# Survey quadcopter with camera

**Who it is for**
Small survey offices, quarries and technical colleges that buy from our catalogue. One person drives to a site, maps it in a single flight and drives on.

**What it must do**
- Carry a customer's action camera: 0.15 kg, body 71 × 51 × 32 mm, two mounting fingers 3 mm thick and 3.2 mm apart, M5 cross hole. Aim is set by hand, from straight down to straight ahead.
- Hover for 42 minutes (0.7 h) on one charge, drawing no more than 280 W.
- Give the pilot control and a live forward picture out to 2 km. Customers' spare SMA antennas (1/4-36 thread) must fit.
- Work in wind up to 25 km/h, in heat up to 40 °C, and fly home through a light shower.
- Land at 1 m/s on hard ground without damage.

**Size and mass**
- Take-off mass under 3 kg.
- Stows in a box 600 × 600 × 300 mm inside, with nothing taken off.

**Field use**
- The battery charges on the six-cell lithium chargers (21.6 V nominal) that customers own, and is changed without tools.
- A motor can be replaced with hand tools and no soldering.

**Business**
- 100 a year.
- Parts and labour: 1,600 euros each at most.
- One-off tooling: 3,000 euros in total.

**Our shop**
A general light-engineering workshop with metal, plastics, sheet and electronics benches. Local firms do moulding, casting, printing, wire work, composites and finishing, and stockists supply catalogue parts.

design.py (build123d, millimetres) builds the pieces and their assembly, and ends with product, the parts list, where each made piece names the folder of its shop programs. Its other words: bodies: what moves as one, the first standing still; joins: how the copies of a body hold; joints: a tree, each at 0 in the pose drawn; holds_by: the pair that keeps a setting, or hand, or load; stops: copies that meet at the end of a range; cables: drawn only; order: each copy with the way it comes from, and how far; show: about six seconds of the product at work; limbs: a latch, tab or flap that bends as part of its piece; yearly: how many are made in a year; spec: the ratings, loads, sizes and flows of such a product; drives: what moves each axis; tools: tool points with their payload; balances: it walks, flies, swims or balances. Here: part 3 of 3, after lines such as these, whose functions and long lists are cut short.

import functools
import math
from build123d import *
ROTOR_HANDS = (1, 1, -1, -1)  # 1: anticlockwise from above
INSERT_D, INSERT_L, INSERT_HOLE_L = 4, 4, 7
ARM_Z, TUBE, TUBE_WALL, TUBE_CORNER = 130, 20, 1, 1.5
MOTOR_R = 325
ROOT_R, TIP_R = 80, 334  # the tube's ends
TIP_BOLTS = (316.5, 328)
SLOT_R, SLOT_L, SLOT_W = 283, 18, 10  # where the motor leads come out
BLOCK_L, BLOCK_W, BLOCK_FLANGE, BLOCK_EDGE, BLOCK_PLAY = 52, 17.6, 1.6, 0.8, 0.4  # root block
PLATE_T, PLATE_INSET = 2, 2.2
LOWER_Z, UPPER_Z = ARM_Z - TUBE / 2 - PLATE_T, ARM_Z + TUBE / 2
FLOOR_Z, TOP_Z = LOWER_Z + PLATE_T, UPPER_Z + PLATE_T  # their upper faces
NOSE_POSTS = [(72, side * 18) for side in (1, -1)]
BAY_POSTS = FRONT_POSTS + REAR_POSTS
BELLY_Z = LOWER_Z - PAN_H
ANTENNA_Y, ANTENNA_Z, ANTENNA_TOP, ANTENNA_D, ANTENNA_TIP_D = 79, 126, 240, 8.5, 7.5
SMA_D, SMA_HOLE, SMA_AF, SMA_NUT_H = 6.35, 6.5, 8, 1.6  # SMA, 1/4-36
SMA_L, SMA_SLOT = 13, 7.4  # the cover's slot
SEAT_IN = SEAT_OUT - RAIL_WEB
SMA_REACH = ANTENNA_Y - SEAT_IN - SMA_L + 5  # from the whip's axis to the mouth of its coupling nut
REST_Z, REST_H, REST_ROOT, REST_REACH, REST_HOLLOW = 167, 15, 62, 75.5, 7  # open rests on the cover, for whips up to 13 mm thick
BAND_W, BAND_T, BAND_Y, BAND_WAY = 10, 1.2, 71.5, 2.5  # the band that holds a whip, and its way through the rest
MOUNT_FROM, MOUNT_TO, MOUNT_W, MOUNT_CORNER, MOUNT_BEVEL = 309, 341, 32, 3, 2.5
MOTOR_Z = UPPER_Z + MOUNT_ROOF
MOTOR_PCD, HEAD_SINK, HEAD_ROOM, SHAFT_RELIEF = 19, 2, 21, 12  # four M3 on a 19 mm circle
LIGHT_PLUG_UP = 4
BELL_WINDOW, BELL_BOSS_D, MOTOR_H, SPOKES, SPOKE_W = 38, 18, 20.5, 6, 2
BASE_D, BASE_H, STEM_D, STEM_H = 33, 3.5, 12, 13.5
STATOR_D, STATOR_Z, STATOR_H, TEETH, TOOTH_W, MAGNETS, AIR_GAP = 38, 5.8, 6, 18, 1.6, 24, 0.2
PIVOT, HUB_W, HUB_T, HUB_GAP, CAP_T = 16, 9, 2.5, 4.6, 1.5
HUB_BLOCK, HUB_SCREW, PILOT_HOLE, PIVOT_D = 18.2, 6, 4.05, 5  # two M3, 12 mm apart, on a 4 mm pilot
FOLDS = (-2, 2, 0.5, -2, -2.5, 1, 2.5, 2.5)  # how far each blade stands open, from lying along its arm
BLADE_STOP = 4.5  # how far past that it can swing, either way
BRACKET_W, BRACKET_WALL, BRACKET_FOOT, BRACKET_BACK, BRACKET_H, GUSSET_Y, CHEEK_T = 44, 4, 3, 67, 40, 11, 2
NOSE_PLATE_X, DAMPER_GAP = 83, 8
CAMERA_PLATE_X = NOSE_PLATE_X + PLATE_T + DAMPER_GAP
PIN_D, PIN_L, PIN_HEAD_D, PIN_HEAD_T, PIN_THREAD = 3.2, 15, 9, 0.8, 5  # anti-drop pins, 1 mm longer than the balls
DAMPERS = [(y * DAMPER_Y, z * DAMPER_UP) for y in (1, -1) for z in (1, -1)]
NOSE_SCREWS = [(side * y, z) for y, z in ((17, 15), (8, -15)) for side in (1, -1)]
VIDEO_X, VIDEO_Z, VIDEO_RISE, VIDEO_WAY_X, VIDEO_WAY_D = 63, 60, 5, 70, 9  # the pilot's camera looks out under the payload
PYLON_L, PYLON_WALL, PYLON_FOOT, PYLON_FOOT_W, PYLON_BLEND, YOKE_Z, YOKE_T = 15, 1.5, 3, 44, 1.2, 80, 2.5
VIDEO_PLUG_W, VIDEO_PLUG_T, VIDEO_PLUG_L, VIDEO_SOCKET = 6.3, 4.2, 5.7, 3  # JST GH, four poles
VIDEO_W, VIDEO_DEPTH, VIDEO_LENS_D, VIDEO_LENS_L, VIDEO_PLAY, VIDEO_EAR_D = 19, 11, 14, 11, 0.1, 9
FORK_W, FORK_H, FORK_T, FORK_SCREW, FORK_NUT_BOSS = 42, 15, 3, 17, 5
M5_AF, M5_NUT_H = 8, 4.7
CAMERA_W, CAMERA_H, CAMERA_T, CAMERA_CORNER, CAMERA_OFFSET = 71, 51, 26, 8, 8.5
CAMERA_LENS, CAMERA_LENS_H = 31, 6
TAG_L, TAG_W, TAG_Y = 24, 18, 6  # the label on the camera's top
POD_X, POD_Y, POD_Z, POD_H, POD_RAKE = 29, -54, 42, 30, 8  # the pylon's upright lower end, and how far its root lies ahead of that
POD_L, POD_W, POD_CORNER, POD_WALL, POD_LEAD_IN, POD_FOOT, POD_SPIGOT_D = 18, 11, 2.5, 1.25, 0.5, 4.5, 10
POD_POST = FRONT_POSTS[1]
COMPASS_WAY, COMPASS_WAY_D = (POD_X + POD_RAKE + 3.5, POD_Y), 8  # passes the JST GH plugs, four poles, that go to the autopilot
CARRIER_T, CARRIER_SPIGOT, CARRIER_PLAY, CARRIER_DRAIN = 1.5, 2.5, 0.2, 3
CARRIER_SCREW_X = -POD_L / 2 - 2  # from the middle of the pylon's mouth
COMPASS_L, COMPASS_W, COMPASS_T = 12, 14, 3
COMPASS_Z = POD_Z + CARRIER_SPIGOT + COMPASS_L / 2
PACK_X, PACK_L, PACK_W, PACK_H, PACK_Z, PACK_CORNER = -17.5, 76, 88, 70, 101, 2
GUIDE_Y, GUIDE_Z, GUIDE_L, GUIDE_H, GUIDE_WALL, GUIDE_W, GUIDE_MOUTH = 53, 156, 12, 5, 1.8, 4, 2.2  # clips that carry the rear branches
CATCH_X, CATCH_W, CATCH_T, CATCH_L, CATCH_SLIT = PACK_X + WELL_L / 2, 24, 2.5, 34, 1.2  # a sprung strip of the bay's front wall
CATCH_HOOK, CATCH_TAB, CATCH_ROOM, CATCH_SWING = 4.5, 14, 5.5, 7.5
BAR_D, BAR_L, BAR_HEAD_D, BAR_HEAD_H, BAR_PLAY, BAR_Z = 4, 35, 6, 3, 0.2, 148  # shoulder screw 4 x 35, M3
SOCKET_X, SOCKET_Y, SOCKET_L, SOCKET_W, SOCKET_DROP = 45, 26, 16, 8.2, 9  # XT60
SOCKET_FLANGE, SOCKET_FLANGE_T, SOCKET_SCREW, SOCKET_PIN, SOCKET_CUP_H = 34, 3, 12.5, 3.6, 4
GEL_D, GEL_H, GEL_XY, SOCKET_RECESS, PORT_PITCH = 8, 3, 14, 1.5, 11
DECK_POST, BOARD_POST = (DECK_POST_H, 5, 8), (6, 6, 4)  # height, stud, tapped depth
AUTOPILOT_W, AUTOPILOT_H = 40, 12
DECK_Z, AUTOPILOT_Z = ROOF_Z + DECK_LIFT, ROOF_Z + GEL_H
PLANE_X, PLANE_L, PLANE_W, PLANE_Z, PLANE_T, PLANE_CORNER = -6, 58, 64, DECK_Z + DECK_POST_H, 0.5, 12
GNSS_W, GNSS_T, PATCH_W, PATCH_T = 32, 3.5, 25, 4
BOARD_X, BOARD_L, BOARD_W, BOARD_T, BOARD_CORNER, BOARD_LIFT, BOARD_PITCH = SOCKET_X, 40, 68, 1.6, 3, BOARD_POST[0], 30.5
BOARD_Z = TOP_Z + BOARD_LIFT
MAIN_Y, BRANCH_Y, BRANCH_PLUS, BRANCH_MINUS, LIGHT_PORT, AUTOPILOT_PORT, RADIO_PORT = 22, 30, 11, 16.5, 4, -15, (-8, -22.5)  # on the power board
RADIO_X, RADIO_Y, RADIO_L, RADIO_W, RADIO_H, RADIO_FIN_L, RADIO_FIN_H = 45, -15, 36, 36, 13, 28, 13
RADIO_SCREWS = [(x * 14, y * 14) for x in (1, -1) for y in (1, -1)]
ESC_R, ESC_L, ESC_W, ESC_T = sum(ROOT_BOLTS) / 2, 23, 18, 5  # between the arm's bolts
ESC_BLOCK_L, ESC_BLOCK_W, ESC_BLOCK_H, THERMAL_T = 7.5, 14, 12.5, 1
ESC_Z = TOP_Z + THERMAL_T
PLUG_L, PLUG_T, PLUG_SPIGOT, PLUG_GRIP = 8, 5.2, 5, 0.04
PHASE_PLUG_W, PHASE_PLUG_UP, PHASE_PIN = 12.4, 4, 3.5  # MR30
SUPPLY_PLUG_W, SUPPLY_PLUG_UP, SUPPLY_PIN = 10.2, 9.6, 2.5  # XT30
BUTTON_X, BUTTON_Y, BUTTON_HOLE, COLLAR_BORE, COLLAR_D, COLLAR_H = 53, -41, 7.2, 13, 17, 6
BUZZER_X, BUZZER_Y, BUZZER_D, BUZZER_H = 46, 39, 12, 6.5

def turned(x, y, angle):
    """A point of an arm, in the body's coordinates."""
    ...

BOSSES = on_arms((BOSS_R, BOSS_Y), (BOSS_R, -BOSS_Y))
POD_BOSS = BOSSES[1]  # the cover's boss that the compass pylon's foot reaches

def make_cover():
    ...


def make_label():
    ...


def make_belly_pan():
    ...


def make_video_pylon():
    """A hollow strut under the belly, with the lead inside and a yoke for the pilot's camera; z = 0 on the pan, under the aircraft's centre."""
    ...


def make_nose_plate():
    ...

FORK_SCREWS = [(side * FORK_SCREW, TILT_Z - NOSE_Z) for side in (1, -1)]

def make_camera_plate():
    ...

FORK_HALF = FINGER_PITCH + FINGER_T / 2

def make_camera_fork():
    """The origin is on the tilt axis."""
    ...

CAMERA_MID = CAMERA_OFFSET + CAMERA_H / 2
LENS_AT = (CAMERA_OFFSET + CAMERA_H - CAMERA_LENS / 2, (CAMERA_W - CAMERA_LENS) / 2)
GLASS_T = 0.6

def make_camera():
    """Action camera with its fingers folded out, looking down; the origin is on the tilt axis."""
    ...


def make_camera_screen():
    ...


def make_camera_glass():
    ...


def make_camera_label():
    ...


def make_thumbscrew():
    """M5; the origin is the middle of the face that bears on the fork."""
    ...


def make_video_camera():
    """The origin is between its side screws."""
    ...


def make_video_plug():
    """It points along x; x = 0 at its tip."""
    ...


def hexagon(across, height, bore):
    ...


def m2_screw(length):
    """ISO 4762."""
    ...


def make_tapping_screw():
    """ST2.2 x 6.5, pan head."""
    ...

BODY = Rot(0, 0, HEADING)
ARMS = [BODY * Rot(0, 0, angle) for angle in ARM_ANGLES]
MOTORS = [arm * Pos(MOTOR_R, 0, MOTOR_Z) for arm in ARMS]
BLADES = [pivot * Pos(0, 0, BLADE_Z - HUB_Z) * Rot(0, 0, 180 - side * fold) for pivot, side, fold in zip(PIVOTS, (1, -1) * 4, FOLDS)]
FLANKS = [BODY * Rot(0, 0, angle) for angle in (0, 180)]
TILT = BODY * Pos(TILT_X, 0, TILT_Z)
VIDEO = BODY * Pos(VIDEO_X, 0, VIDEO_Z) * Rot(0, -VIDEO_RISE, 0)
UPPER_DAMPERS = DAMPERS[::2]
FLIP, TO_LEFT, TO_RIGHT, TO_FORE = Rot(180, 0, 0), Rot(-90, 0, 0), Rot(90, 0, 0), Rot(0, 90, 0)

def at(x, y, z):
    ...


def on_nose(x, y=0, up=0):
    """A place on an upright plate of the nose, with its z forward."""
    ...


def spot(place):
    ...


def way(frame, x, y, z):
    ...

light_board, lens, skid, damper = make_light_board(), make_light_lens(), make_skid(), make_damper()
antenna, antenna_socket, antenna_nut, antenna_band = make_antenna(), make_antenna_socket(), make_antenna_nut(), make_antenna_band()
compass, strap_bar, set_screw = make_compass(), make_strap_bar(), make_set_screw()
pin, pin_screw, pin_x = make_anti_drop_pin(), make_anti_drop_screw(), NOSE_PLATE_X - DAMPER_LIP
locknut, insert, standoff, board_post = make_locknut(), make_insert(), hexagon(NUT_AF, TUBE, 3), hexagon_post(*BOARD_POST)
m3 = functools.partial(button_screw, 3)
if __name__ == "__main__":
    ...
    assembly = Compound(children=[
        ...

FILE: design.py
        *[at(POD_X, POD_Y, COMPASS_Z) * Rot(0, 0, angle) * TO_LEFT * Rot(0, 0, -90) * Pos(0, 0, CARRIER_T / 2) * compass for angle in (0, 180)],  # Compass
        at(POD_X + CARRIER_SCREW_X, POD_Y, POD_Z - CARRIER_T) * FLIP * make_tapping_screw(),  # Carrier screw-1
        at(0, 0, BELLY_Z) * make_video_pylon(),  # Video pylon-1
        VIDEO * make_video_camera(),  # Video camera-1
        VIDEO * Pos(VIDEO_SOCKET - VIDEO_DEPTH / 2, 0) * make_video_plug(),  # Video plug-1
        *[VIDEO * side * Pos(0, 0, VIDEO_W / 2 + VIDEO_PLAY + CHEEK_T) * m2_screw(5) for side in (TO_LEFT, TO_RIGHT)],  # Video screw
        on_nose(NOSE_PLATE_X) * make_nose_plate(),  # Nose plate-1
        *[on_nose(NOSE_PLATE_X + PLATE_T, *p) * m3(6) for p in NOSE_SCREWS],  # Nose screw
        *[on_nose(NOSE_PLATE_X + PLATE_T, *p) * damper for p in DAMPERS],  # Damper ball
        *[on_nose(pin_x, *p) * pin for p in UPPER_DAMPERS],  # Anti-drop pin
        *[on_nose(pin_x + PIN_L, *p) * pin_screw for p in UPPER_DAMPERS],  # Anti-drop screw
        on_nose(CAMERA_PLATE_X) * make_camera_plate(),  # Camera plate-1
        TILT * make_camera_fork(),  # Camera fork-1
        *[on_nose(CAMERA_PLATE_X + PLATE_T + FORK_T, *p) * m3(10) for p in FORK_SCREWS],  # Fork screw
        *[on_nose(CAMERA_PLATE_X, *p) * FLIP * locknut for p in FORK_SCREWS],  # Fork nut
        TILT * TO_RIGHT * Pos(0, 0, FORK_HALF) * hexagon(M5_AF, M5_NUT_H, 5),  # Tilt nut-1
        TILT * TO_LEFT * Pos(0, 0, FORK_HALF) * make_thumbscrew(),  # Thumbscrew-1
        TILT * make_camera(),  # Camera-1
        TILT * Pos(CAMERA_MID, 0, CAMERA_T / 2 - GLASS_T) * make_camera_screen(),  # Camera screen-1
        TILT * Pos(*LENS_AT, -CAMERA_T / 2 - CAMERA_LENS_H) * make_camera_glass(),  # Camera lens glass-1
        TILT * Pos(CAMERA_OFFSET + CAMERA_H, TAG_Y) * make_camera_label(),  # Camera label-1
        at(0, 0, LOWER_Z) * make_cover(),  # Cover-1
        at(0, 0, LOWER_Z) * make_label(),  # Label-1
        *[BODY * boss * Pos(0, 0, FLOOR_Z) * FLIP * insert for boss in BOSSES],  # Cover insert
        *[flank * Pos(0, ANTENNA_Y, REST_Z + (REST_H - BAND_W) / 2) * antenna_band for flank in FLANKS],  # Antenna band
        *[flank * Pos(0, ANTENNA_Y, ANTENNA_Z) * antenna for flank in FLANKS],  # Antenna
        at(0, 0, BELLY_Z) * make_belly_pan(),  # Belly pan-1
        *[at(*post, BELLY_Z) * FLIP * m3(12) for post in BAY_POSTS if post != POD_POST],  # Pan screw
        *[at(*post, BELLY_Z - PYLON_FOOT) * FLIP * m3(16) for post in NOSE_POSTS],  # Pylon screw
        *[BODY * place * Pos(0, 0, BELLY_Z - POD_FOOT) * FLIP * m3(16) for place in (Pos(*POD_POST), POD_BOSS)],  # Pylon screw
        *[BODY * boss * Pos(0, 0, BELLY_Z) * FLIP * m3(10) for boss in BOSSES if boss is not POD_BOSS],  # Cover screw
    ])


# ---------------------------------------------------------------- harness
# Rails
#   Battery, 21.6 V (25.2 full), 13 A in hover and 48 A at most, 24 A a cell: pack with its fuse, XT60 plug (the only isolator), two 12 AWG leads, shunt of the power board.
#   Branches, 21.6 V, 12 A each: power board, two 16 AWG leads, XT30 plug, speed controller (35 A), MR30 plug, three 18 AWG leads through the arm, motor.
#   Autopilot 5 V, 1 A: first regulator, six-core cable with the current and voltage signals, autopilot; it feeds receiver, compasses, buzzer and button.
#   Lights 5 V, 0.5 A: second regulator, a resettable fuse for each side, a twin cable to each light board.
#   Radio 5 V, 2 A: third regulator, a twin cable to the radio, which feeds the video camera.
# Signals
#   Autopilot to each speed controller (throttle and ground), to the satellite receiver, to both compasses through their pylon, and to the radio; radio to each antenna by coax, and to the video camera through its pylon.
#   The compasses are set in the autopilot as standing on edge, back to back. It takes out the field of the pack and its lead by the shunt's current.
#   The motors have no encoders or brakes. They run only after the arming button is pressed; a stop command or the loss of the throttle signal cuts them.
#   The autopilot counts the charge by the shunt's current, and flies home and lands before the last 9% of the pack is touched.
#   The action camera has its own cell and is triggered by radio.
# The main and branch leads are soldered into the power board on the bench; the other leads have a keyed plug at one end at least.
# Poles are the same on all four arms: plus at the flat end of the XT30 plug and minus at its chamfered end; plus on pin 1 at both ends of a light's lead.
# Motor and light leads go through the arms with their plugs on: the MR30 through the grommet and, on edge, along a lane of the root block.
PHASE_D, BRANCH_D, MAIN_D, SIGNAL_D, BUS_D, CORE_D = 2.2, 2.5, 4, 1.5, 2, 1

LANE_Y, LANE_PITCH, RISE_Z = 7.3, 3, UPPER_Z - 3.5  # beside the root block's web, and under the grommet
TURN_R, SMALL_TURN_R = 71, 76  # where leads go down through the upper plate
PAD_Z, PORT_Z, LOOP_Z, HIGH_Z = BOARD_Z + BOARD_T, AUTOPILOT_Z + AUTOPILOT_H / 2 + 0.5, 161, 172
ARCH_Z, TWIST_R = 169, 200  # where a black branch lead arches over its red one, and a light's lead takes half a turn
PORT = AUTOPILOT_W / 2 - SOCKET_RECESS
COAX_X, COAX_Y = 36, 48
COMPASS_OUT, COMPASS_ACROSS, COMPASS_WINDOW = 36, 28, (39.3, -49.5)  # round the deck posts, across in front of the autopilot, and through the upper plate


def cable(d, finish, *points, side=1):
    """A cable along straights between points of the body, bent at each with a radius of a little over three diameters."""
    points = [Vector(x, side * y, z) for x, y, z in points]
    runs = [(b - a).normalized() for a, b in zip(points, points[1:])]
    marks = [(points[0], runs[0])]
    for corner, before, after in zip(points[1:], runs, runs[1:]):
        reach = max(3.25 * d * math.tan(math.radians(before.get_angle(after)) / 2), 2)
        marks += [(corner - before * reach, before), (corner + after * reach, after)]
    marks.append((points[-1], runs[-1]))
    marks = [mark for mark, following in zip(marks, marks[1:]) if (following[0] - mark[0]).length > 0.8] + marks[-1:]
    return {"d": d, "finish": finish, "through": [["frame", spot(at(*point)), way(BODY, *run)] for point, run in marks]}


def twin(apart, *points, side=1, twist=()):
    """A red and a black core, each moved off the points by apart. They go on through the points of twist: one over the other at the first, then on changed sides."""
    shifts = [Vector(apart)] * len(points) + [Vector(0, 0, CORE_D)] + [-Vector(apart)] * len(twist)
    return [cable(CORE_D, finish, *[Vector(point) + k * shift for point, shift in zip([*points, *twist], shifts)], side=side) for k, finish in ((1, "red rubber"), (-1, "black rubber"))]


def harness(side):
    """The cables of the left (1) or right (-1) half."""
    found = []
    esc_in = ESC_R - ESC_L / 2
    plug_r, block_end = esc_in - PLUG_L, ROOT_R + BLOCK_L + 3
    for angle, ahead in ((45, 1), (135, -1)):
        arm = lambda r, y, z: (*turned(r, ahead * y, angle), z)  # +y is toward the flank
        for k in (1, 0, -1):
            turn_r, lane_z, y, plug_z = TURN_R + k * (PHASE_D + 0.3), ARM_Z - 1 + k * LANE_PITCH, k * (PHASE_D + 0.1), ESC_Z + PHASE_PLUG_UP
            base_r = MOTOR_R - math.sqrt((BASE_D / 2) ** 2 - y * y)
            found.append(cable(PHASE_D, "black rubber", arm(plug_r, k * PHASE_PIN, plug_z), arm(turn_r, LANE_Y + (k - 1) * LANE_PITCH, plug_z), arm(turn_r, LANE_Y, lane_z), arm(block_end, LANE_Y, lane_z),
                               arm(block_end + 25, y, lane_z), arm(SLOT_R - 40, y, RISE_Z), arm(SLOT_R - 5, y, RISE_Z), arm(SLOT_R + 13, y, MOTOR_Z + 2.3), arm(base_r, y, MOTOR_Z + 2), side=side))
        for x, pole, finish in ((BRANCH_PLUS, 1, "red rubber"), (BRANCH_MINUS, -1, "black rubber")):
            k = pole * ahead * side  # the speed controllers aren't mirrored, so the pair crosses on the front right and rear left arms
            pad, plug_z, loop_z = (BOARD_X + ahead * x, BRANCH_Y), ESC_Z + SUPPLY_PLUG_UP, ARCH_Z if pole < 0 < k else LOOP_Z
            flank = [] if ahead > 0 else [(x_flank, GUIDE_Y + 3.5 * k, GUIDE_Z) for x_flank in (31 + 3 * k, -44)]
            found.append(cable(BRANCH_D, finish, (*pad, PAD_Z), (*pad, loop_z), *flank, arm(plug_r - 6, k * SUPPLY_PIN, plug_z), arm(plug_r, k * SUPPLY_PIN, plug_z), side=side))
        port, lamp_z = (BOARD_X + ahead * LIGHT_PORT, BRANCH_Y), ARM_Z + LIGHT_PLUG_UP
        inboard = [(*port, GUIDE_Z), (port[0], 47, GUIDE_Z - 9), arm(SMALL_TURN_R, -LANE_Y, GUIDE_Z - 9)] if ahead > 0 else [
            (*port, LOOP_Z + 4), (32, GUIDE_Y, LOOP_Z + 4), (-46, GUIDE_Y, LOOP_Z + 4), arm(SMALL_TURN_R, -LANE_Y, LOOP_Z + 4)]
        outboard = [arm(TWIST_R, -LANE_Y, ARM_Z + 1), arm(SLOT_R - 20, -5.5, lamp_z), arm(SLOT_R + 10, -5.5, lamp_z), arm(TIP_BOLTS[0], 0, lamp_z), arm(MOUNT_TO, 0, lamp_z)]
        found += twin(turned(0, side * 0.55, angle), (*port, PAD_Z), *inboard, arm(SMALL_TURN_R, -LANE_Y, ARM_Z + 1), arm(block_end, -LANE_Y, ARM_Z + 1), side=side, twist=outboard)
        x, socket_r, socket_z = PORT_PITCH * min(ahead, 0), esc_in + ESC_BLOCK_L / 2, ESC_Z + ESC_BLOCK_H
        found.append(cable(SIGNAL_D, "yellow rubber", (x, PORT, PORT_Z), (x, 46, PORT_Z), (40 * ahead, 57, HIGH_Z), arm(socket_r, 0, socket_z + 6), arm(socket_r, 0, socket_z), side=side))
    found.append(cable(SIGNAL_D, "brown rubber", (COAX_X, side * RADIO_Y + RADIO_W / 2, ANTENNA_Z), (COAX_X, COAX_Y, ANTENNA_Z), (22, COAX_Y, ANTENNA_Z),
                       (12, SEAT_IN - 4, ANTENNA_Z), (3, SEAT_IN - 4, ANTENNA_Z), side=side))
    return found


def compass_lead(side, *way_round):
    """From the autopilot's left (1) or right (-1) port, down through the front right window, the lower plate and the pylon, to the compass on that side of the carrier."""
    port = (POD_X, POD_Y + side * (CARRIER_T + COMPASS_T) / 2)
    bore, window = (COMPASS_WAY[0] + side * CORE_D, POD_Y + side * CORE_D / 2), (COMPASS_WINDOW[0] + side * CORE_D, COMPASS_WINDOW[1] - side * CORE_D / 2)
    return cable(SIGNAL_D, "green rubber", (PORT_PITCH, side * PORT, PORT_Z), (PORT_PITCH, side * COMPASS_OUT, PORT_Z), *way_round, (*window, HIGH_Z + 7 + side), (*window, UPPER_Z - 2),
                 (*bore, FLOOR_Z + 2), (*bore, BELLY_Z - POD_FOOT - 3), (*port, POD_Z + POD_H), (*port, COMPASS_Z + COMPASS_L / 2))


CUP_Z, RADIO_SIDE = FLOOR_Z + SOCKET_FLANGE_T + SOCKET_CUP_H, RADIO_Y - RADIO_W / 2
GNSS_PORT_Z = PLANE_Z + PLANE_T + GNSS_T - 1.2
RADIO_PLUG, RADIO_DROP, RADIO_SUPPLY_X, RADIO_BUS_X = (BOARD_X + RADIO_PORT[0], RADIO_PORT[1]), RADIO_SIDE - 11, 40, 44
VIDEO_BACK = VIDEO_SOCKET - VIDEO_DEPTH / 2 - VIDEO_PLUG_L
VIDEO_LOOP = [(VIDEO_X + x, 0, VIDEO_Z + z) for x, z in (turned(VIDEO_BACK - 12, 15, VIDEO_RISE), turned(VIDEO_BACK - 12, 0, VIDEO_RISE), turned(VIDEO_BACK, 0, VIDEO_RISE))]
CABLES = [
    *harness(1), *harness(-1),
    compass_lead(1, (COMPASS_ACROSS, COMPASS_OUT, PORT_Z + 3), (COMPASS_ACROSS, -30, PORT_Z + 3)), compass_lead(-1, (COMPASS_ACROSS, -COMPASS_OUT, PORT_Z)),
    # the main leads lie in an S, which takes up the scatter of their length
    *[cable(MAIN_D, finish, (SOCKET_X + x, SOCKET_Y, CUP_Z), (SOCKET_X + x, SOCKET_Y, CUP_Z + 4), (SOCKET_X + x, MAIN_Y, BOARD_Z - 4), (SOCKET_X + x, MAIN_Y, BOARD_Z))
      for x, finish in ((-SOCKET_PIN, "red rubber"), (SOCKET_PIN, "black rubber"))],
    cable(BUS_D, "black rubber", (PORT, 0, PORT_Z), (BOARD_X + AUTOPILOT_PORT, 0, PORT_Z), (BOARD_X + AUTOPILOT_PORT, 0, PAD_Z)),
    *twin((0.55, 0), (*RADIO_PLUG, PAD_Z), (*RADIO_PLUG, HIGH_Z - 3), (RADIO_SUPPLY_X + 2, RADIO_DROP, HIGH_Z - 3), (RADIO_SUPPLY_X, RADIO_DROP, TOP_Z), (RADIO_SUPPLY_X, RADIO_DROP, ANTENNA_Z),
          (RADIO_SUPPLY_X, RADIO_SIDE, ANTENNA_Z)),
    cable(BUS_D, "blue rubber", (PORT, -PORT_PITCH, PORT_Z), (34, -PORT_PITCH, PORT_Z), (RADIO_BUS_X + 1, RADIO_DROP, HIGH_Z + 2), (RADIO_BUS_X, RADIO_DROP, ANTENNA_Z), (RADIO_BUS_X, RADIO_SIDE, ANTENNA_Z)),
    *twin((0.4, 0.4), (PORT, -2.5, PORT_Z), (38, -2.5, PORT_Z), (BUTTON_X, BUTTON_Y, HIGH_Z + 2), (BUTTON_X, BUTTON_Y, FLOOR_Z + 17)),
    cable(SIGNAL_D, "black rubber", (-PORT, 0, PORT_Z), (-27, 0, PORT_Z), (-27, 0, GNSS_PORT_Z), (-GNSS_W / 2, 0, GNSS_PORT_Z)),
    *twin((0.4, -0.4), (PORT, PORT_PITCH, PORT_Z), (32, PORT_PITCH, PORT_Z), (BUZZER_X, BUZZER_Y, HIGH_Z + 2), (BUZZER_X, BUZZER_Y, FLOOR_Z + BUZZER_H)),
    # the video lead hangs from the radio through pan and pylon, and is plugged in from outside, with a loop to spare
    cable(SIGNAL_D, "black rubber", (RADIO_X + RADIO_L / 2, 0, ANTENNA_Z), (VIDEO_WAY_X, 0, ANTENNA_Z), (VIDEO_WAY_X, 0, BELLY_Z), (VIDEO_X, 0, YOKE_Z - 5), *VIDEO_LOOP),
]


# ---------------------------------------------------------------- product

def copies(piece, *numbers):
    return [f"{piece}-{number}" for number in numbers]


def first(piece, count):
    return copies(piece, *range(1, count + 1))


def share(piece, k, count):
    """The copies that belong to arm k, if each arm has count of them."""
    return copies(piece, *range(count * k + 1, count * (k + 1) + 1))


def made(name, material, finish):
    return {name: {"folder": name.lower().replace(" ", "_"), "material": material, "finish": finish}}


def thread(d, pitch, start, end, male=False):
    return {"male": male, "d": d, "pitch": pitch, "from": list(start), "to": list(end)}


def post_threads(height, stud, tapped):
    return [thread(3, 0.5, (0, 0, 0), (0, 0, -stud), male=True), thread(3, 0.5, (0, 0, height), (0, 0, height - tapped))]


def put(names, direction=None, travel=30):
    return {"put": names, "from": direction, "travel": travel} if direction else {"put": names}


ABOVE, BELOW = [0, 0, 1], [0, 0, -1]
FORE, AFT, LEFT, RIGHT = (way(BODY, *v) for v in ((1, 0, 0), (-1, 0, 0), (0, 1, 0), (0, -1, 0)))
MOTOR = "brushless outrunner motor 3806, 380 rpm/V, 25.2 V 16 A"
PACK = ("lithium-ion battery pack 6S2P of 21700 power cells (5 Ah, 45 A), 21.6 V 10 Ah, 60 A peak, "
        "with fuse, charge protection board, thermistor, balance socket, lead and XT60 plug")
PROPELLER = "folding propeller 15 x 5, clockwise or anticlockwise, sold balanced with its hub for two M3 at 12 mm"
PIN = "binding post 3.2 x 15 with its M2 screw, heads 9 across"
STRAP = "two-piece hook-and-loop cinch strap 25 wide, halves 55 and 210 long, with sewn eyes and welded steel buckle"
CAMERA = "action camera 23 MP 5.3K with its own battery"
BLADE_COPIES = first("Anticlockwise blade", 4) + first("Clockwise blade", 4)
TILT_RANGE = (-95, 90)


def motor_fixed(k):
    return [f"Motor base-{k + 1}", f"Motor stator-{k + 1}", f"Motor winding-{k + 1}", *share("Motor bearing outer ring", k, 2)]


def motor_turning(k):
    return [f"Motor bell-{k + 1}", f"Motor magnets-{k + 1}", f"Motor shaft-{k + 1}", f"Motor clip-{k + 1}", *share("Motor bearing inner ring", k, 2)]


def propeller_hub(k):
    return [f"Hub-{k + 1}", f"Hub cap-{k + 1}", *share("Pivot screw", k, 2), *share("Wave washer", k, 2), *share("Blade shim", k, 2), *share("Blade shim", k + 4, 2)]


def arm_steps(k):
    """Motor and light go onto the mount; their plugged leads are drawn through the tube, and the mount goes onto it."""
    n = k + 1
    out, inward, across, back = (way(ARMS[k], *v) for v in ((1, 0, 0), (-1, 0, 0), (0, 1, 0), (0, -1, 0)))
    return [
        {"group": f"power unit {n}", "steps": [
            put([f"Motor mount-{n}"]), put(motor_fixed(k) + motor_turning(k), ABOVE), put(share("Motor screw", k, 4), BELOW),
            put([f"Light board-{n}"], out), put([f"Light lens-{n}"], out), put(share("Light screw", k, 2), out)]},
        {"group": f"arm {n}", "steps": [
            put([f"Arm-{n}"]), put([f"Root block-{n}"], inward, BLOCK_L + 5), put(share("Crush sleeve", k, 2), ABOVE), put(share("Crush sleeve", k + 4, 2), across),
            put([f"Grommet-{n}"], ABOVE, 10), put([f"@power unit {n}"], ABOVE), put(share("Mount bolt", k, 2), back, 40), put(share("Mount nut", k, 2), across, 10)]},
    ]


ORDER = [
    *[step for k in range(4) for step in arm_steps(k)],
    {"group": "upper plate", "steps": [put(["Upper plate-1"]), put(first("Board post", 4), ABOVE), put(first("Board nut", 4), BELOW)]},
    {"group": "bay", "steps": [put(["Battery bay-1"]), put(first("Bay insert", 4), ABOVE), put(first("Bar insert", 2), AFT, 10), put(["Battery pad-1"], BELOW, 90)]},
    {"group": "camera plate", "steps": [
        put(["Camera plate-1"]), put(["Camera fork-1"], FORE), put(first("Fork screw", 2), FORE), put(first("Fork nut", 2), AFT), put(["Tilt nut-1"], RIGHT)]},
    {"group": "nose", "steps": [
        put(["Nose bracket-1"]), put(first("Nose insert", 4), FORE), put(["Nose plate-1"], FORE), put(first("Nose screw", 4), FORE), put(first("Damper ball", 4), FORE),
        put(["@camera plate"], FORE), put(first("Anti-drop pin", 2), AFT, 20), put(first("Anti-drop screw", 2), FORE, 10)]},
    {"group": "cover", "steps": [
        put(["Cover-1"]), put(first("Cover insert", 8), BELOW), put(["Label-1"], ABOVE)]},
    {"group": "compasses", "steps": [put(["Compass carrier-1"]), put(["Compass-1"], LEFT, 10), put(["Compass-2"], RIGHT, 10)]},
    # the leads are drawn through the pylon and plugged into the compasses before the carrier goes in
    {"group": "compass pylon", "steps": [put(["Compass pylon-1"]), put(["@compasses"], BELOW), put(["Carrier screw-1"], BELOW, 10)]},
    {"group": "pylon", "steps": [put(["Video pylon-1"]), put(["Video camera-1"], BELOW), put(["Video screw-1"], LEFT), put(["Video screw-2"], RIGHT)]},
    *[{"group": f"rail {n}", "steps": [put([f"Side rail-{n}"]), put([f"Antenna socket-{n}"], inward, 25), put([f"Antenna nut-{n}"], out, 15)]}
      for n, inward, out in ((1, RIGHT, LEFT), (2, LEFT, RIGHT))],
    put(["Lower plate-1"]), put(["Radio-1", "Arming button-1", "Buzzer-1"], ABOVE), put(first("Radio screw", 4) + ["Button nut-1"], BELOW),
    put(first("Skid clamp", 4), BELOW, 40), *[put([f"@arm {n}"], ABOVE) for n in (1, 2, 3, 4)],
    put(["@rail 1"], ABOVE), put(["@rail 2"], ABOVE), put(["Rear rail-1"], ABOVE), put(first("Rail screw", 6), BELOW),
    put(first("Standoff", 4), ABOVE), put(["@upper plate"], ABOVE), put(share("Rail screw", 1, 6), ABOVE), put(first("Edge guard", 4), ABOVE),
    put(first("Inner arm bolt", 4) + first("Outer arm bolt", 4), ABOVE, 40),
    put(["@bay"], ABOVE, 70), put(["@nose"], ABOVE, 40), put(first("Frame screw", 6), ABOVE),
    # board and socket come from the bench joined by their leads
    put(["Battery socket-1", "Power board-1"], ABOVE, 70), put(first("Board screw", 4), ABOVE), put(first("Socket screw", 2), BELOW),
    put(first("Thermal pad", 4), ABOVE), put(first("Speed controller", 4), ABOVE), put(first("Controller pad", 4), ABOVE),
    *[put([f"Phase plug-{k + 1}", f"Supply plug-{k + 1}"], way(ARMS[k], -1, 0, 0), PLUG_SPIGOT + 2) for k in range(4)],
    put(first("Deck post", 4), ABOVE), put(first("Gel damper", 4), ABOVE), put(["Autopilot-1"], ABOVE),
    put(["Ground plane-1"], ABOVE), put(first("Plane screw", 4), ABOVE), put(["Satellite receiver-1"], ABOVE),
    # the video lead is fed through pan and pylon as they go on
    put(["Belly pan-1"], BELOW, 40), put(first("Pan screw", 3), BELOW), put(["@pylon"], BELOW), put(first("Pylon screw", 2), BELOW), put(["Video plug-1"], way(VIDEO, -1, 0, 0), 6),
    # the compasses' leads are fed up through pan and plates; the foot's second screw goes in with the cover's
    put(["@compass pylon"], BELOW), put(["Pylon screw-3"], BELOW),
    # the strap's eyes are pushed up beside the bay and stay on their bars; a change of pack opens only the buckle
    put(["Battery-1", "Battery lead-1"], BELOW, 90), put(["Strap buckle-1"], RIGHT, 120),
    {"put": ["Buckle strap-1", "Battery strap-1"], "in_place": "threaded"}, put(first("Strap bar", 2), FORE, 40),
    put(["@cover"], ABOVE, 90), put(first("Cover screw", 7) + ["Pylon screw-4"], BELOW, 80), put(["Antenna-1"], LEFT, 15), put(["Antenna-2"], RIGHT, 15),
    {"put": first("Antenna band", 2), "in_place": "threaded"},
    put(first("Skid", 2), BELOW, 40), *[put([f"Leg screw-{k + 1}"], way(ARMS[k], 0, -1, 0), 10) for k in range(4)],
    put(["Camera-1", "Camera screen-1", "Camera lens glass-1"], FORE), put(["Thumbscrew-1"], LEFT, 22), put(["Camera label-1"], FORE, 10),
    *[put(propeller_hub(k) + BLADE_COPIES[2 * k:2 * k + 2], ABOVE) for k in range(4)], put(first("Hub screw", 8), ABOVE),
]

BLACK_SCREWS = {
    "ISO7380 M3x5": ("Board screw",), "ISO7380 M3x6": ("Motor screw", "Radio screw"), "ISO7380 M3x8": ("Rail screw",),
    "ISO7380 M3x10": ("Cover screw", "Fork screw"), "ISO7380 M3x12": ("Frame screw", "Pan screw"),
    "ISO7380 M3x14": ("Hub screw",), "ISO7380 M3x16": ("Pylon screw",), "ISO7380 M3x30": ("Inner arm bolt", "Outer arm bolt", "Mount bolt"),
    "ISO7380 M2.5x5": ("Socket screw",), "ISO4762 M2x5": ("Video screw",), "ISO4026 M3x6": ("Leg screw",),
    "ISO10511 M3": ("Mount nut", "Board nut", "Fork nut"), "ISO4032 M5": ("Tilt nut",),
}

product = {
    "name": "Survey quadcopter with camera",
    "yearly": 100,
    "pieces": {
        **made("Cover", "PA12", "#2b2928 paint"), **made("Belly pan", "PA12", "#2b2928 paint"),
        **made("Battery bay", "PA12", "dark grey plastic"), **made("Nose bracket", "PA12", "black plastic"), **made("Camera fork", "PA12", "black plastic"),
        **made("Root block", "PA12", "black plastic"), **made("Compass carrier", "PA12", "black plastic"), **made("Video pylon", "PA12", "black plastic"),
        **made("Compass pylon", "PA12", "black plastic"),
        **made("Lower plate", "phenolic laminate", "#1c1c1e plastic"), **made("Upper plate", "phenolic laminate", "#1c1c1e plastic"),
        **made("Nose plate", "phenolic laminate", "#1c1c1e plastic"), **made("Camera plate", "phenolic laminate", "#1c1c1e plastic"),
        **made("Arm", "phenolic laminate", "#1c1a1a plastic"),
        **made("Skid clamp", "aluminium 6061-T6", "black anodised"), **made("Motor mount", "aluminium 6061-T6", "black anodised"),
        **made("Side rail", "aluminium 6061-T6", "aluminium"), **made("Rear rail", "aluminium 6061-T6", "aluminium"),
        **made("Crush sleeve", "aluminium 6061-T6", "aluminium"), **made("Skid", "spring steel", "black paint"),
        **made("Light lens", "PC", "#6a605e plastic"), **made("Light board", "FR4", "black plastic"), **made("Power board", "FR4", "green plastic"),
        **made("Ground plane", "aluminium 5052-H32", "aluminium"), **made("Battery pad", "foam", "dark grey foam"), **made("Controller pad", "foam", "dark grey foam"),
        "Motor base": {"bought": MOTOR, "material": "aluminium", "finish": "#18181a paint", "grams": 8,
                       "threads": [thread(3, 0.5, (*turned(MOTOR_PCD / 2, 0, angle), 0), (*turned(MOTOR_PCD / 2, 0, angle), BASE_H)) for angle in range(45, 360, 90)]},
        "Motor stator": {"bought": MOTOR, "material": "steel", "finish": "#26282b paint", "grams": 20},
        "Motor winding": {"bought": MOTOR, "material": "copper", "finish": "copper", "grams": 15},
        "Motor bell": {"bought": MOTOR, "material": "aluminium", "finish": "#18181a paint", "grams": 14,
                       "threads": [thread(3, 0.5, (0, side * HUB_SCREW, MOTOR_H), (0, side * HUB_SCREW, STEM_H + 0.5)) for side in (1, -1)]},
        "Motor magnets": {"bought": MOTOR, "material": "steel", "finish": "steel", "grams": 6},
        "Motor shaft": {"bought": MOTOR, "material": "steel", "finish": "steel", "grams": 2.3},
        "Motor clip": {"bought": MOTOR, "material": "steel", "finish": "blackened steel", "grams": 0.1},
        "Motor bearing outer ring": {"bought": MOTOR, "material": "steel", "finish": "steel", "grams": 0.7},
        "Motor bearing inner ring": {"bought": MOTOR, "material": "steel", "finish": "steel", "grams": 0.3},
        "Hub": {"bought": PROPELLER, "material": "aluminium", "finish": "black anodised",
                "threads": [thread(3, 0.5, (0, side * PIVOT, HUB_T + HUB_GAP), (0, side * PIVOT, 0)) for side in (1, -1)]},
        "Hub cap": {"bought": PROPELLER, "material": "aluminium", "finish": "black anodised"},
        **{name: {"bought": PROPELLER, "material": "PA6-GF30", "finish": "#332e2a plastic"} for name in ("Anticlockwise blade", "Clockwise blade")},
        "Blade shim": {"bought": PROPELLER, "material": "PA6", "finish": "dark grey plastic"},
        "Wave washer": {"bought": PROPELLER, "material": "spring steel", "finish": "blackened steel", "grams": 0.1},
        "Pivot screw": {"bought": PROPELLER, "material": "stainless steel", "finish": "stainless steel", "threads": [thread(3, 0.5, (0, 0, 0), (0, 0, -8), male=True)]},
        "Battery": {"bought": PACK, "finish": "black plastic", "grams": 910},
        "Battery lead": {"bought": PACK, "finish": "black rubber", "grams": 35},
        "Battery strap": {"bought": STRAP, "material": "fabric", "finish": "black fabric", "grams": 5},
        "Buckle strap": {"bought": STRAP, "material": "fabric", "finish": "black fabric", "grams": 2},
        "Strap buckle": {"bought": STRAP, "material": "stainless steel", "finish": "blackened steel"},
        "Strap bar": {"bought": "shoulder screw 4 x 35, M3, grade 12.9", "material": "steel", "finish": "blackened steel",
                      "threads": [thread(3, 0.5, (0, 0, -BAR_L), (0, 0, -BAR_L - INSERT_L), male=True)]},
        "Battery socket": {"bought": "XT60 panel socket 60 A", "finish": "yellow plastic", "grams": 6,
                           "threads": [thread(2.5, 0.45, (side * SOCKET_SCREW, 0, 0), (side * SOCKET_SCREW, 0, SOCKET_FLANGE_T)) for side in (1, -1)]},
        "Speed controller": {"bought": "brushless speed controller 25.2 V 35 A with heat plate, input capacitor and sockets", "finish": "blue plastic", "grams": 11},
        "Phase plug": {"bought": "MR30 plug, three poles, 15 A", "finish": "yellow plastic", "grams": 1.3},
        "Supply plug": {"bought": "XT30 plug 15 A", "finish": "yellow plastic", "grams": 0.9},
        "Thermal pad": {"bought": "self-adhesive thermal pad 23 x 18 x 1, 6 W/mK", "material": "silicone", "finish": "#8a8f98 rubber", "grams": 1.2},
        "Compass": {"bought": "compass module, three-axis magnetometer, 5 V 0.01 W, coated, with latching socket", "finish": "green plastic", "grams": 1},
        "Autopilot": {"bought": "autopilot 5 V 2 W with doubled processors, gyroscopes, accelerometers and barometers", "finish": "orange plastic", "grams": 28},
        "Satellite receiver": {"bought": "satellite receiver module 5 V 0.3 W with patch antenna", "finish": "#c9b79c plastic", "grams": 16},
        "Radio": {"bought": "control and video radio 2.4 GHz, 5 V 4 W, with finned heat sink", "material": "aluminium", "finish": "black anodised", "grams": 45,
                  "threads": [thread(3, 0.5, (x, y, 0), (x, y, 6)) for x, y in RADIO_SCREWS]},
        "Video camera": {"bought": "video camera module 19 mm, 720p, 5 V 0.8 W", "finish": "black plastic", "grams": 8,
                         "threads": [thread(2, 0.4, (0, side * VIDEO_W / 2, 0), (0, side * (VIDEO_W / 2 - 4), 0)) for side in (1, -1)]},
        "Video plug": {"bought": "JST GH plug, four poles, 1 A", "finish": "white plastic", "grams": 0.1},
        "Buzzer": {"bought": "buzzer 5 V 0.15 W", "finish": "black plastic", "grams": 2},
        "Arming button": {"bought": "momentary push button switch M7, 24 V 0.5 A", "finish": "red plastic", "grams": 3, "threads": [thread(7, 0.75, (0, 0, -PLATE_T), (0, 0, 3.5), male=True)]},
        "Button nut": {"bought": "panel nut M7 x 0.75", "material": "brass", "finish": "steel", "threads": [thread(7, 0.75, (0, 0, 0), (0, 0, 1.8))]},
        "Antenna": {"bought": "whip antenna 2.4 GHz with right-angle SMA plug", "finish": "black plastic", "grams": 10,
                    "threads": [thread(SMA_D, 0.706, (0, -SMA_REACH, 0), (0, 5 - SMA_REACH, 0))]},
        "Antenna socket": {"bought": "SMA bulkhead jack, right angle", "material": "brass", "finish": "brass", "grams": 3,
                           "threads": [thread(SMA_D, 0.706, (0, 0, 0), (0, 0, SMA_L), male=True)]},
        "Antenna band": {"bought": "hook-and-loop band 10 wide, 65 long, hooks on one face and loops on the other", "material": "fabric", "finish": "black fabric", "grams": 0.5},
        "Antenna nut": {"bought": "SMA nut 1/4-36", "material": "brass", "finish": "blackened steel", "threads": [thread(SMA_D, 0.706, (0, 0, 0), (0, 0, SMA_NUT_H))]},
        "Camera": {"bought": CAMERA, "finish": "#222326 plastic", "grams": 147},
        "Camera screen": {"bought": CAMERA, "material": "glass", "finish": "#3c3f40 plastic", "grams": 5},
        "Camera lens glass": {"bought": CAMERA, "material": "glass", "finish": "#141a2a plastic", "grams": 1},
        "Thumbscrew": {"bought": "long action-camera thumbscrew M5", "finish": "black plastic", "grams": 10, "threads": [thread(5, 0.8, (0, 0, -10), (0, 0, -21), male=True)]},
        "Damper ball": {"bought": "silicone damper ball 11 mm for 6 mm holes", "material": "silicone", "finish": "#0f2038 rubber"},
        "Anti-drop pin": {"bought": PIN, "material": "aluminium", "finish": "black anodised", "threads": [thread(2, 0.4, (0, 0, PIN_L), (0, 0, PIN_L - PIN_THREAD - 1))]},
        "Anti-drop screw": {"bought": PIN, "material": "aluminium", "finish": "black anodised", "threads": [thread(2, 0.4, (0, 0, 0), (0, 0, -PIN_THREAD), male=True)]},
        "Gel damper": {"bought": "self-adhesive silicone gel damper 8 x 3", "material": "silicone", "finish": "#6fa8dc rubber"},
        "Grommet": {"bought": "oval rubber grommet 18 x 10", "material": "rubber", "finish": "black rubber"},
        "Edge guard": {"bought": "self-adhesive rubber edge angle 6 x 6 x 1, 18 long", "material": "rubber", "finish": "black rubber"},
        "Label": {"bought": "self-adhesive polyester label 36 x 10", "material": "PET", "finish": "#9a8c82 plastic"},
        "Camera label": {"bought": "self-adhesive polyester label 24 x 18", "material": "PET", "finish": "#9a8c82 plastic"},
        "Standoff": {"bought": "hexagon standoff M3 x 20, aluminium", "material": "aluminium", "finish": "aluminium", "threads": [thread(3, 0.5, (0, 0, 0), (0, 0, TUBE))]},
        "Deck post": {"bought": "nylon hexagon post M3 x 12, male and female", "material": "PA6", "finish": "white plastic", "threads": post_threads(*DECK_POST)},
        "Board post": {"bought": "brass hexagon post M3 x 6, male and female", "material": "brass", "finish": "brass", "threads": post_threads(*BOARD_POST)},
        "Nose screw": {"bought": "ISO7380 M3x6", "material": "stainless steel", "finish": "blackened steel"},
        # the carrier's screw, next to the compasses, is not magnetic
        **{name: {"bought": standard, "finish": "stainless steel"}
           for name, standard in (("Plane screw", "ISO7380 M3x8"), ("Light screw", "ISO4762 M2x8"), ("Carrier screw", "TAPPING 2.2x6.5"))},
        **{name: {"bought": "INSERT M3x4"} for name in ("Cover insert", "Bay insert", "Bar insert", "Nose insert")},
        **{name: {"bought": standard, "finish": "blackened steel"} for standard, names in BLACK_SCREWS.items() for name in names},
    },
    "bodies": {
        "frame": ["Lower plate-1"],
        **{f"rotor {k + 1}": [*motor_turning(k), *propeller_hub(k), *share("Hub screw", k, 2)] for k in range(4)},
        **{f"blade {j + 1}": [blade] for j, blade in enumerate(BLADE_COPIES)},
        "camera": ["Camera-1", "Camera screen-1", "Camera lens glass-1", "Camera label-1"],
    },
    # screws that go into tapped metal are set with medium threadlocker, which is not listed
    # but not the light screws, whose polycarbonate lens it would crack: they have a dry nylon patch, and are seated with 0.03 N m over its drag
    "joins": [
        # the inserts are knurled and melted in
        *[[insert, host, "press"] for name, count, host in (("Cover insert", 8, "Cover-1"), ("Bay insert", 4, "Battery bay-1"), ("Bar insert", 2, "Battery bay-1"), ("Nose insert", 4, "Nose bracket-1"))
          for insert in first(name, count)],
        *[[f"Grommet-{n}", f"Arm-{n}", "snap"] for n in (1, 2, 3, 4)],
        *[[ball, plate, "snap"] for ball in first("Damper ball", 4) for plate in ("Nose plate-1", "Camera plate-1")],
        *[[f"Root block-{n}", f"Arm-{n}", "glue"] for n in (1, 2, 3, 4)],
        *[[sleeve, f"Arm-{k + 1}", "glue"] for k in range(4) for sleeve in share("Crush sleeve", k, 2) + share("Crush sleeve", k + 4, 2)],
        *[[f"Compass-{n}", "Compass carrier-1", "glue"] for n in (1, 2)],
        *[[guard, "Upper plate-1", "glue"] for guard in first("Edge guard", 4)],
        *[[f"Thermal pad-{n}", other, "glue"] for n in (1, 2, 3, 4) for other in ("Upper plate-1", f"Speed controller-{n}")],
        *[[f"Controller pad-{n}", f"Speed controller-{n}", "glue"] for n in (1, 2, 3, 4)],
        *[[gel, other, "glue"] for gel in first("Gel damper", 4) for other in ("Battery bay-1", "Autopilot-1")],
        ["Tilt nut-1", "Camera fork-1", "glue"], ["Buzzer-1", "Lower plate-1", "glue"], ["Satellite receiver-1", "Ground plane-1", "glue"], ["Label-1", "Cover-1", "glue"], ["Battery pad-1", "Battery bay-1", "glue"],
        # the strap closes on itself by hook and loop, and the plugs are pushed in by hand
        *[[f"{plug}-{n}", f"Speed controller-{n}", "press"] for plug in ("Phase plug", "Supply plug") for n in (1, 2, 3, 4)],
        ["Battery strap-1", "Battery-1", "tie"], ["Battery lead-1", "Battery socket-1", "press"], ["Video plug-1", "Video camera-1", "press"],
        ["Camera screen-1", "Camera-1", "glue"], ["Camera lens glass-1", "Camera-1", "glue"], ["Camera label-1", "Camera-1", "glue"],
        *[[f"Antenna band-{n}", other, "tie"] for n in (1, 2) for other in ("Cover-1", f"Antenna-{n}")],
    ],
    "joints": [
        *[{"name": f"rotor {k + 1}", "type": "hinge", "on": "frame", "moves": f"rotor {k + 1}", "at": spot(MOTORS[k] * Pos(0, 0, STATOR_Z + STATOR_H / 2)), "axis": [0, 0, ROTOR_HANDS[k]]} for k in range(4)],
        *[{"name": f"fold {j + 1}", "type": "hinge", "on": f"rotor {j // 2 + 1}", "moves": f"blade {j + 1}", "at": spot(BLADES[j]), "axis": [0, 0, 1 if j % 2 else -1],
           "range": [-BLADE_STOP - FOLDS[j], 180 + BLADE_STOP - FOLDS[j]], "holds_by": [f"Blade shim-{j + 9}", BLADE_COPIES[j]]} for j in range(8)],
        {"name": "tilt", "type": "hinge", "on": "frame", "moves": "camera", "at": spot(TILT), "axis": RIGHT, "range": list(TILT_RANGE), "holds_by": ["Camera fork-1", "Camera-1"]},
    ],
    "limbs": [{"name": "catch", "of": "Battery bay-1", "at": spot(at(CATCH_X + CATCH_T / 2, 0, PACK_Z + CATCH_L)), "axis": RIGHT, "range": [0, CATCH_SWING],
               "box": [[CATCH_X - CATCH_HOOK - 1, -(CATCH_W + CATCH_SLIT) / 2, -CATCH_TAB - 1], [CATCH_X + CATCH_ROOM, (CATCH_W + CATCH_SLIT) / 2, CATCH_L]]}],
    "stops": [{"joint": f"fold {j + 1}", "at": end - FOLDS[j], "between": [BLADE_COPIES[j], f"Hub-{j // 2 + 1}"]} for j in range(8) for end in (-BLADE_STOP, 180 + BLADE_STOP)],
    # 0.025 N m an ampere: 8 A for good, 12 A at the peak, limited to 6,500 rpm. A rotor lifts 6.4 N at 4,000 rpm and 0.13 N m, and 15 N at the peak torque.
    "drives": [{"joint": f"rotor {n}", "by": [f"Motor stator-{n}", f"Motor magnets-{n}"], "rated": 0.2, "peak": 0.3, "speed": 39000, "brake": False} for n in (1, 2, 3, 4)],
    "tools": [{"on": "Camera fork-1", "at": spot(TILT * Pos(CAMERA_MID, 0, 0)), "payload_kg": 0.15}],
    "balances": True,
    "cables": CABLES,
    "order": ORDER,
    "show": [
        {"move": {f"fold {j + 1}": 90 - FOLDS[j] for j in range(8)}, "seconds": 1.2},
        {"light": True, "seconds": 0.3},
        {"move": {**{f"rotor {n}": 1080 for n in (1, 2, 3, 4)}, "tilt": 80}, "seconds": 2, "steady": True},
        {"move": {**{f"rotor {n}": 2520 for n in (1, 2, 3, 4)}, "tilt": 0}, "seconds": 2, "steady": True},
        {"move": {f"fold {j + 1}": 0 for j in range(8)}, "seconds": 1},
    ],
    "spec": {
        "grams": 2650, "volts": 21.6, "watts": 280, "run_hours": 0.7,
        "loads": [{"on": f"Motor mount-{k + 1}", "newtons": 13, "way": ABOVE, "at": spot(MOTORS[k])} for k in (0, 1)],  # twice the weight; the other two arms mirror these
    },
}
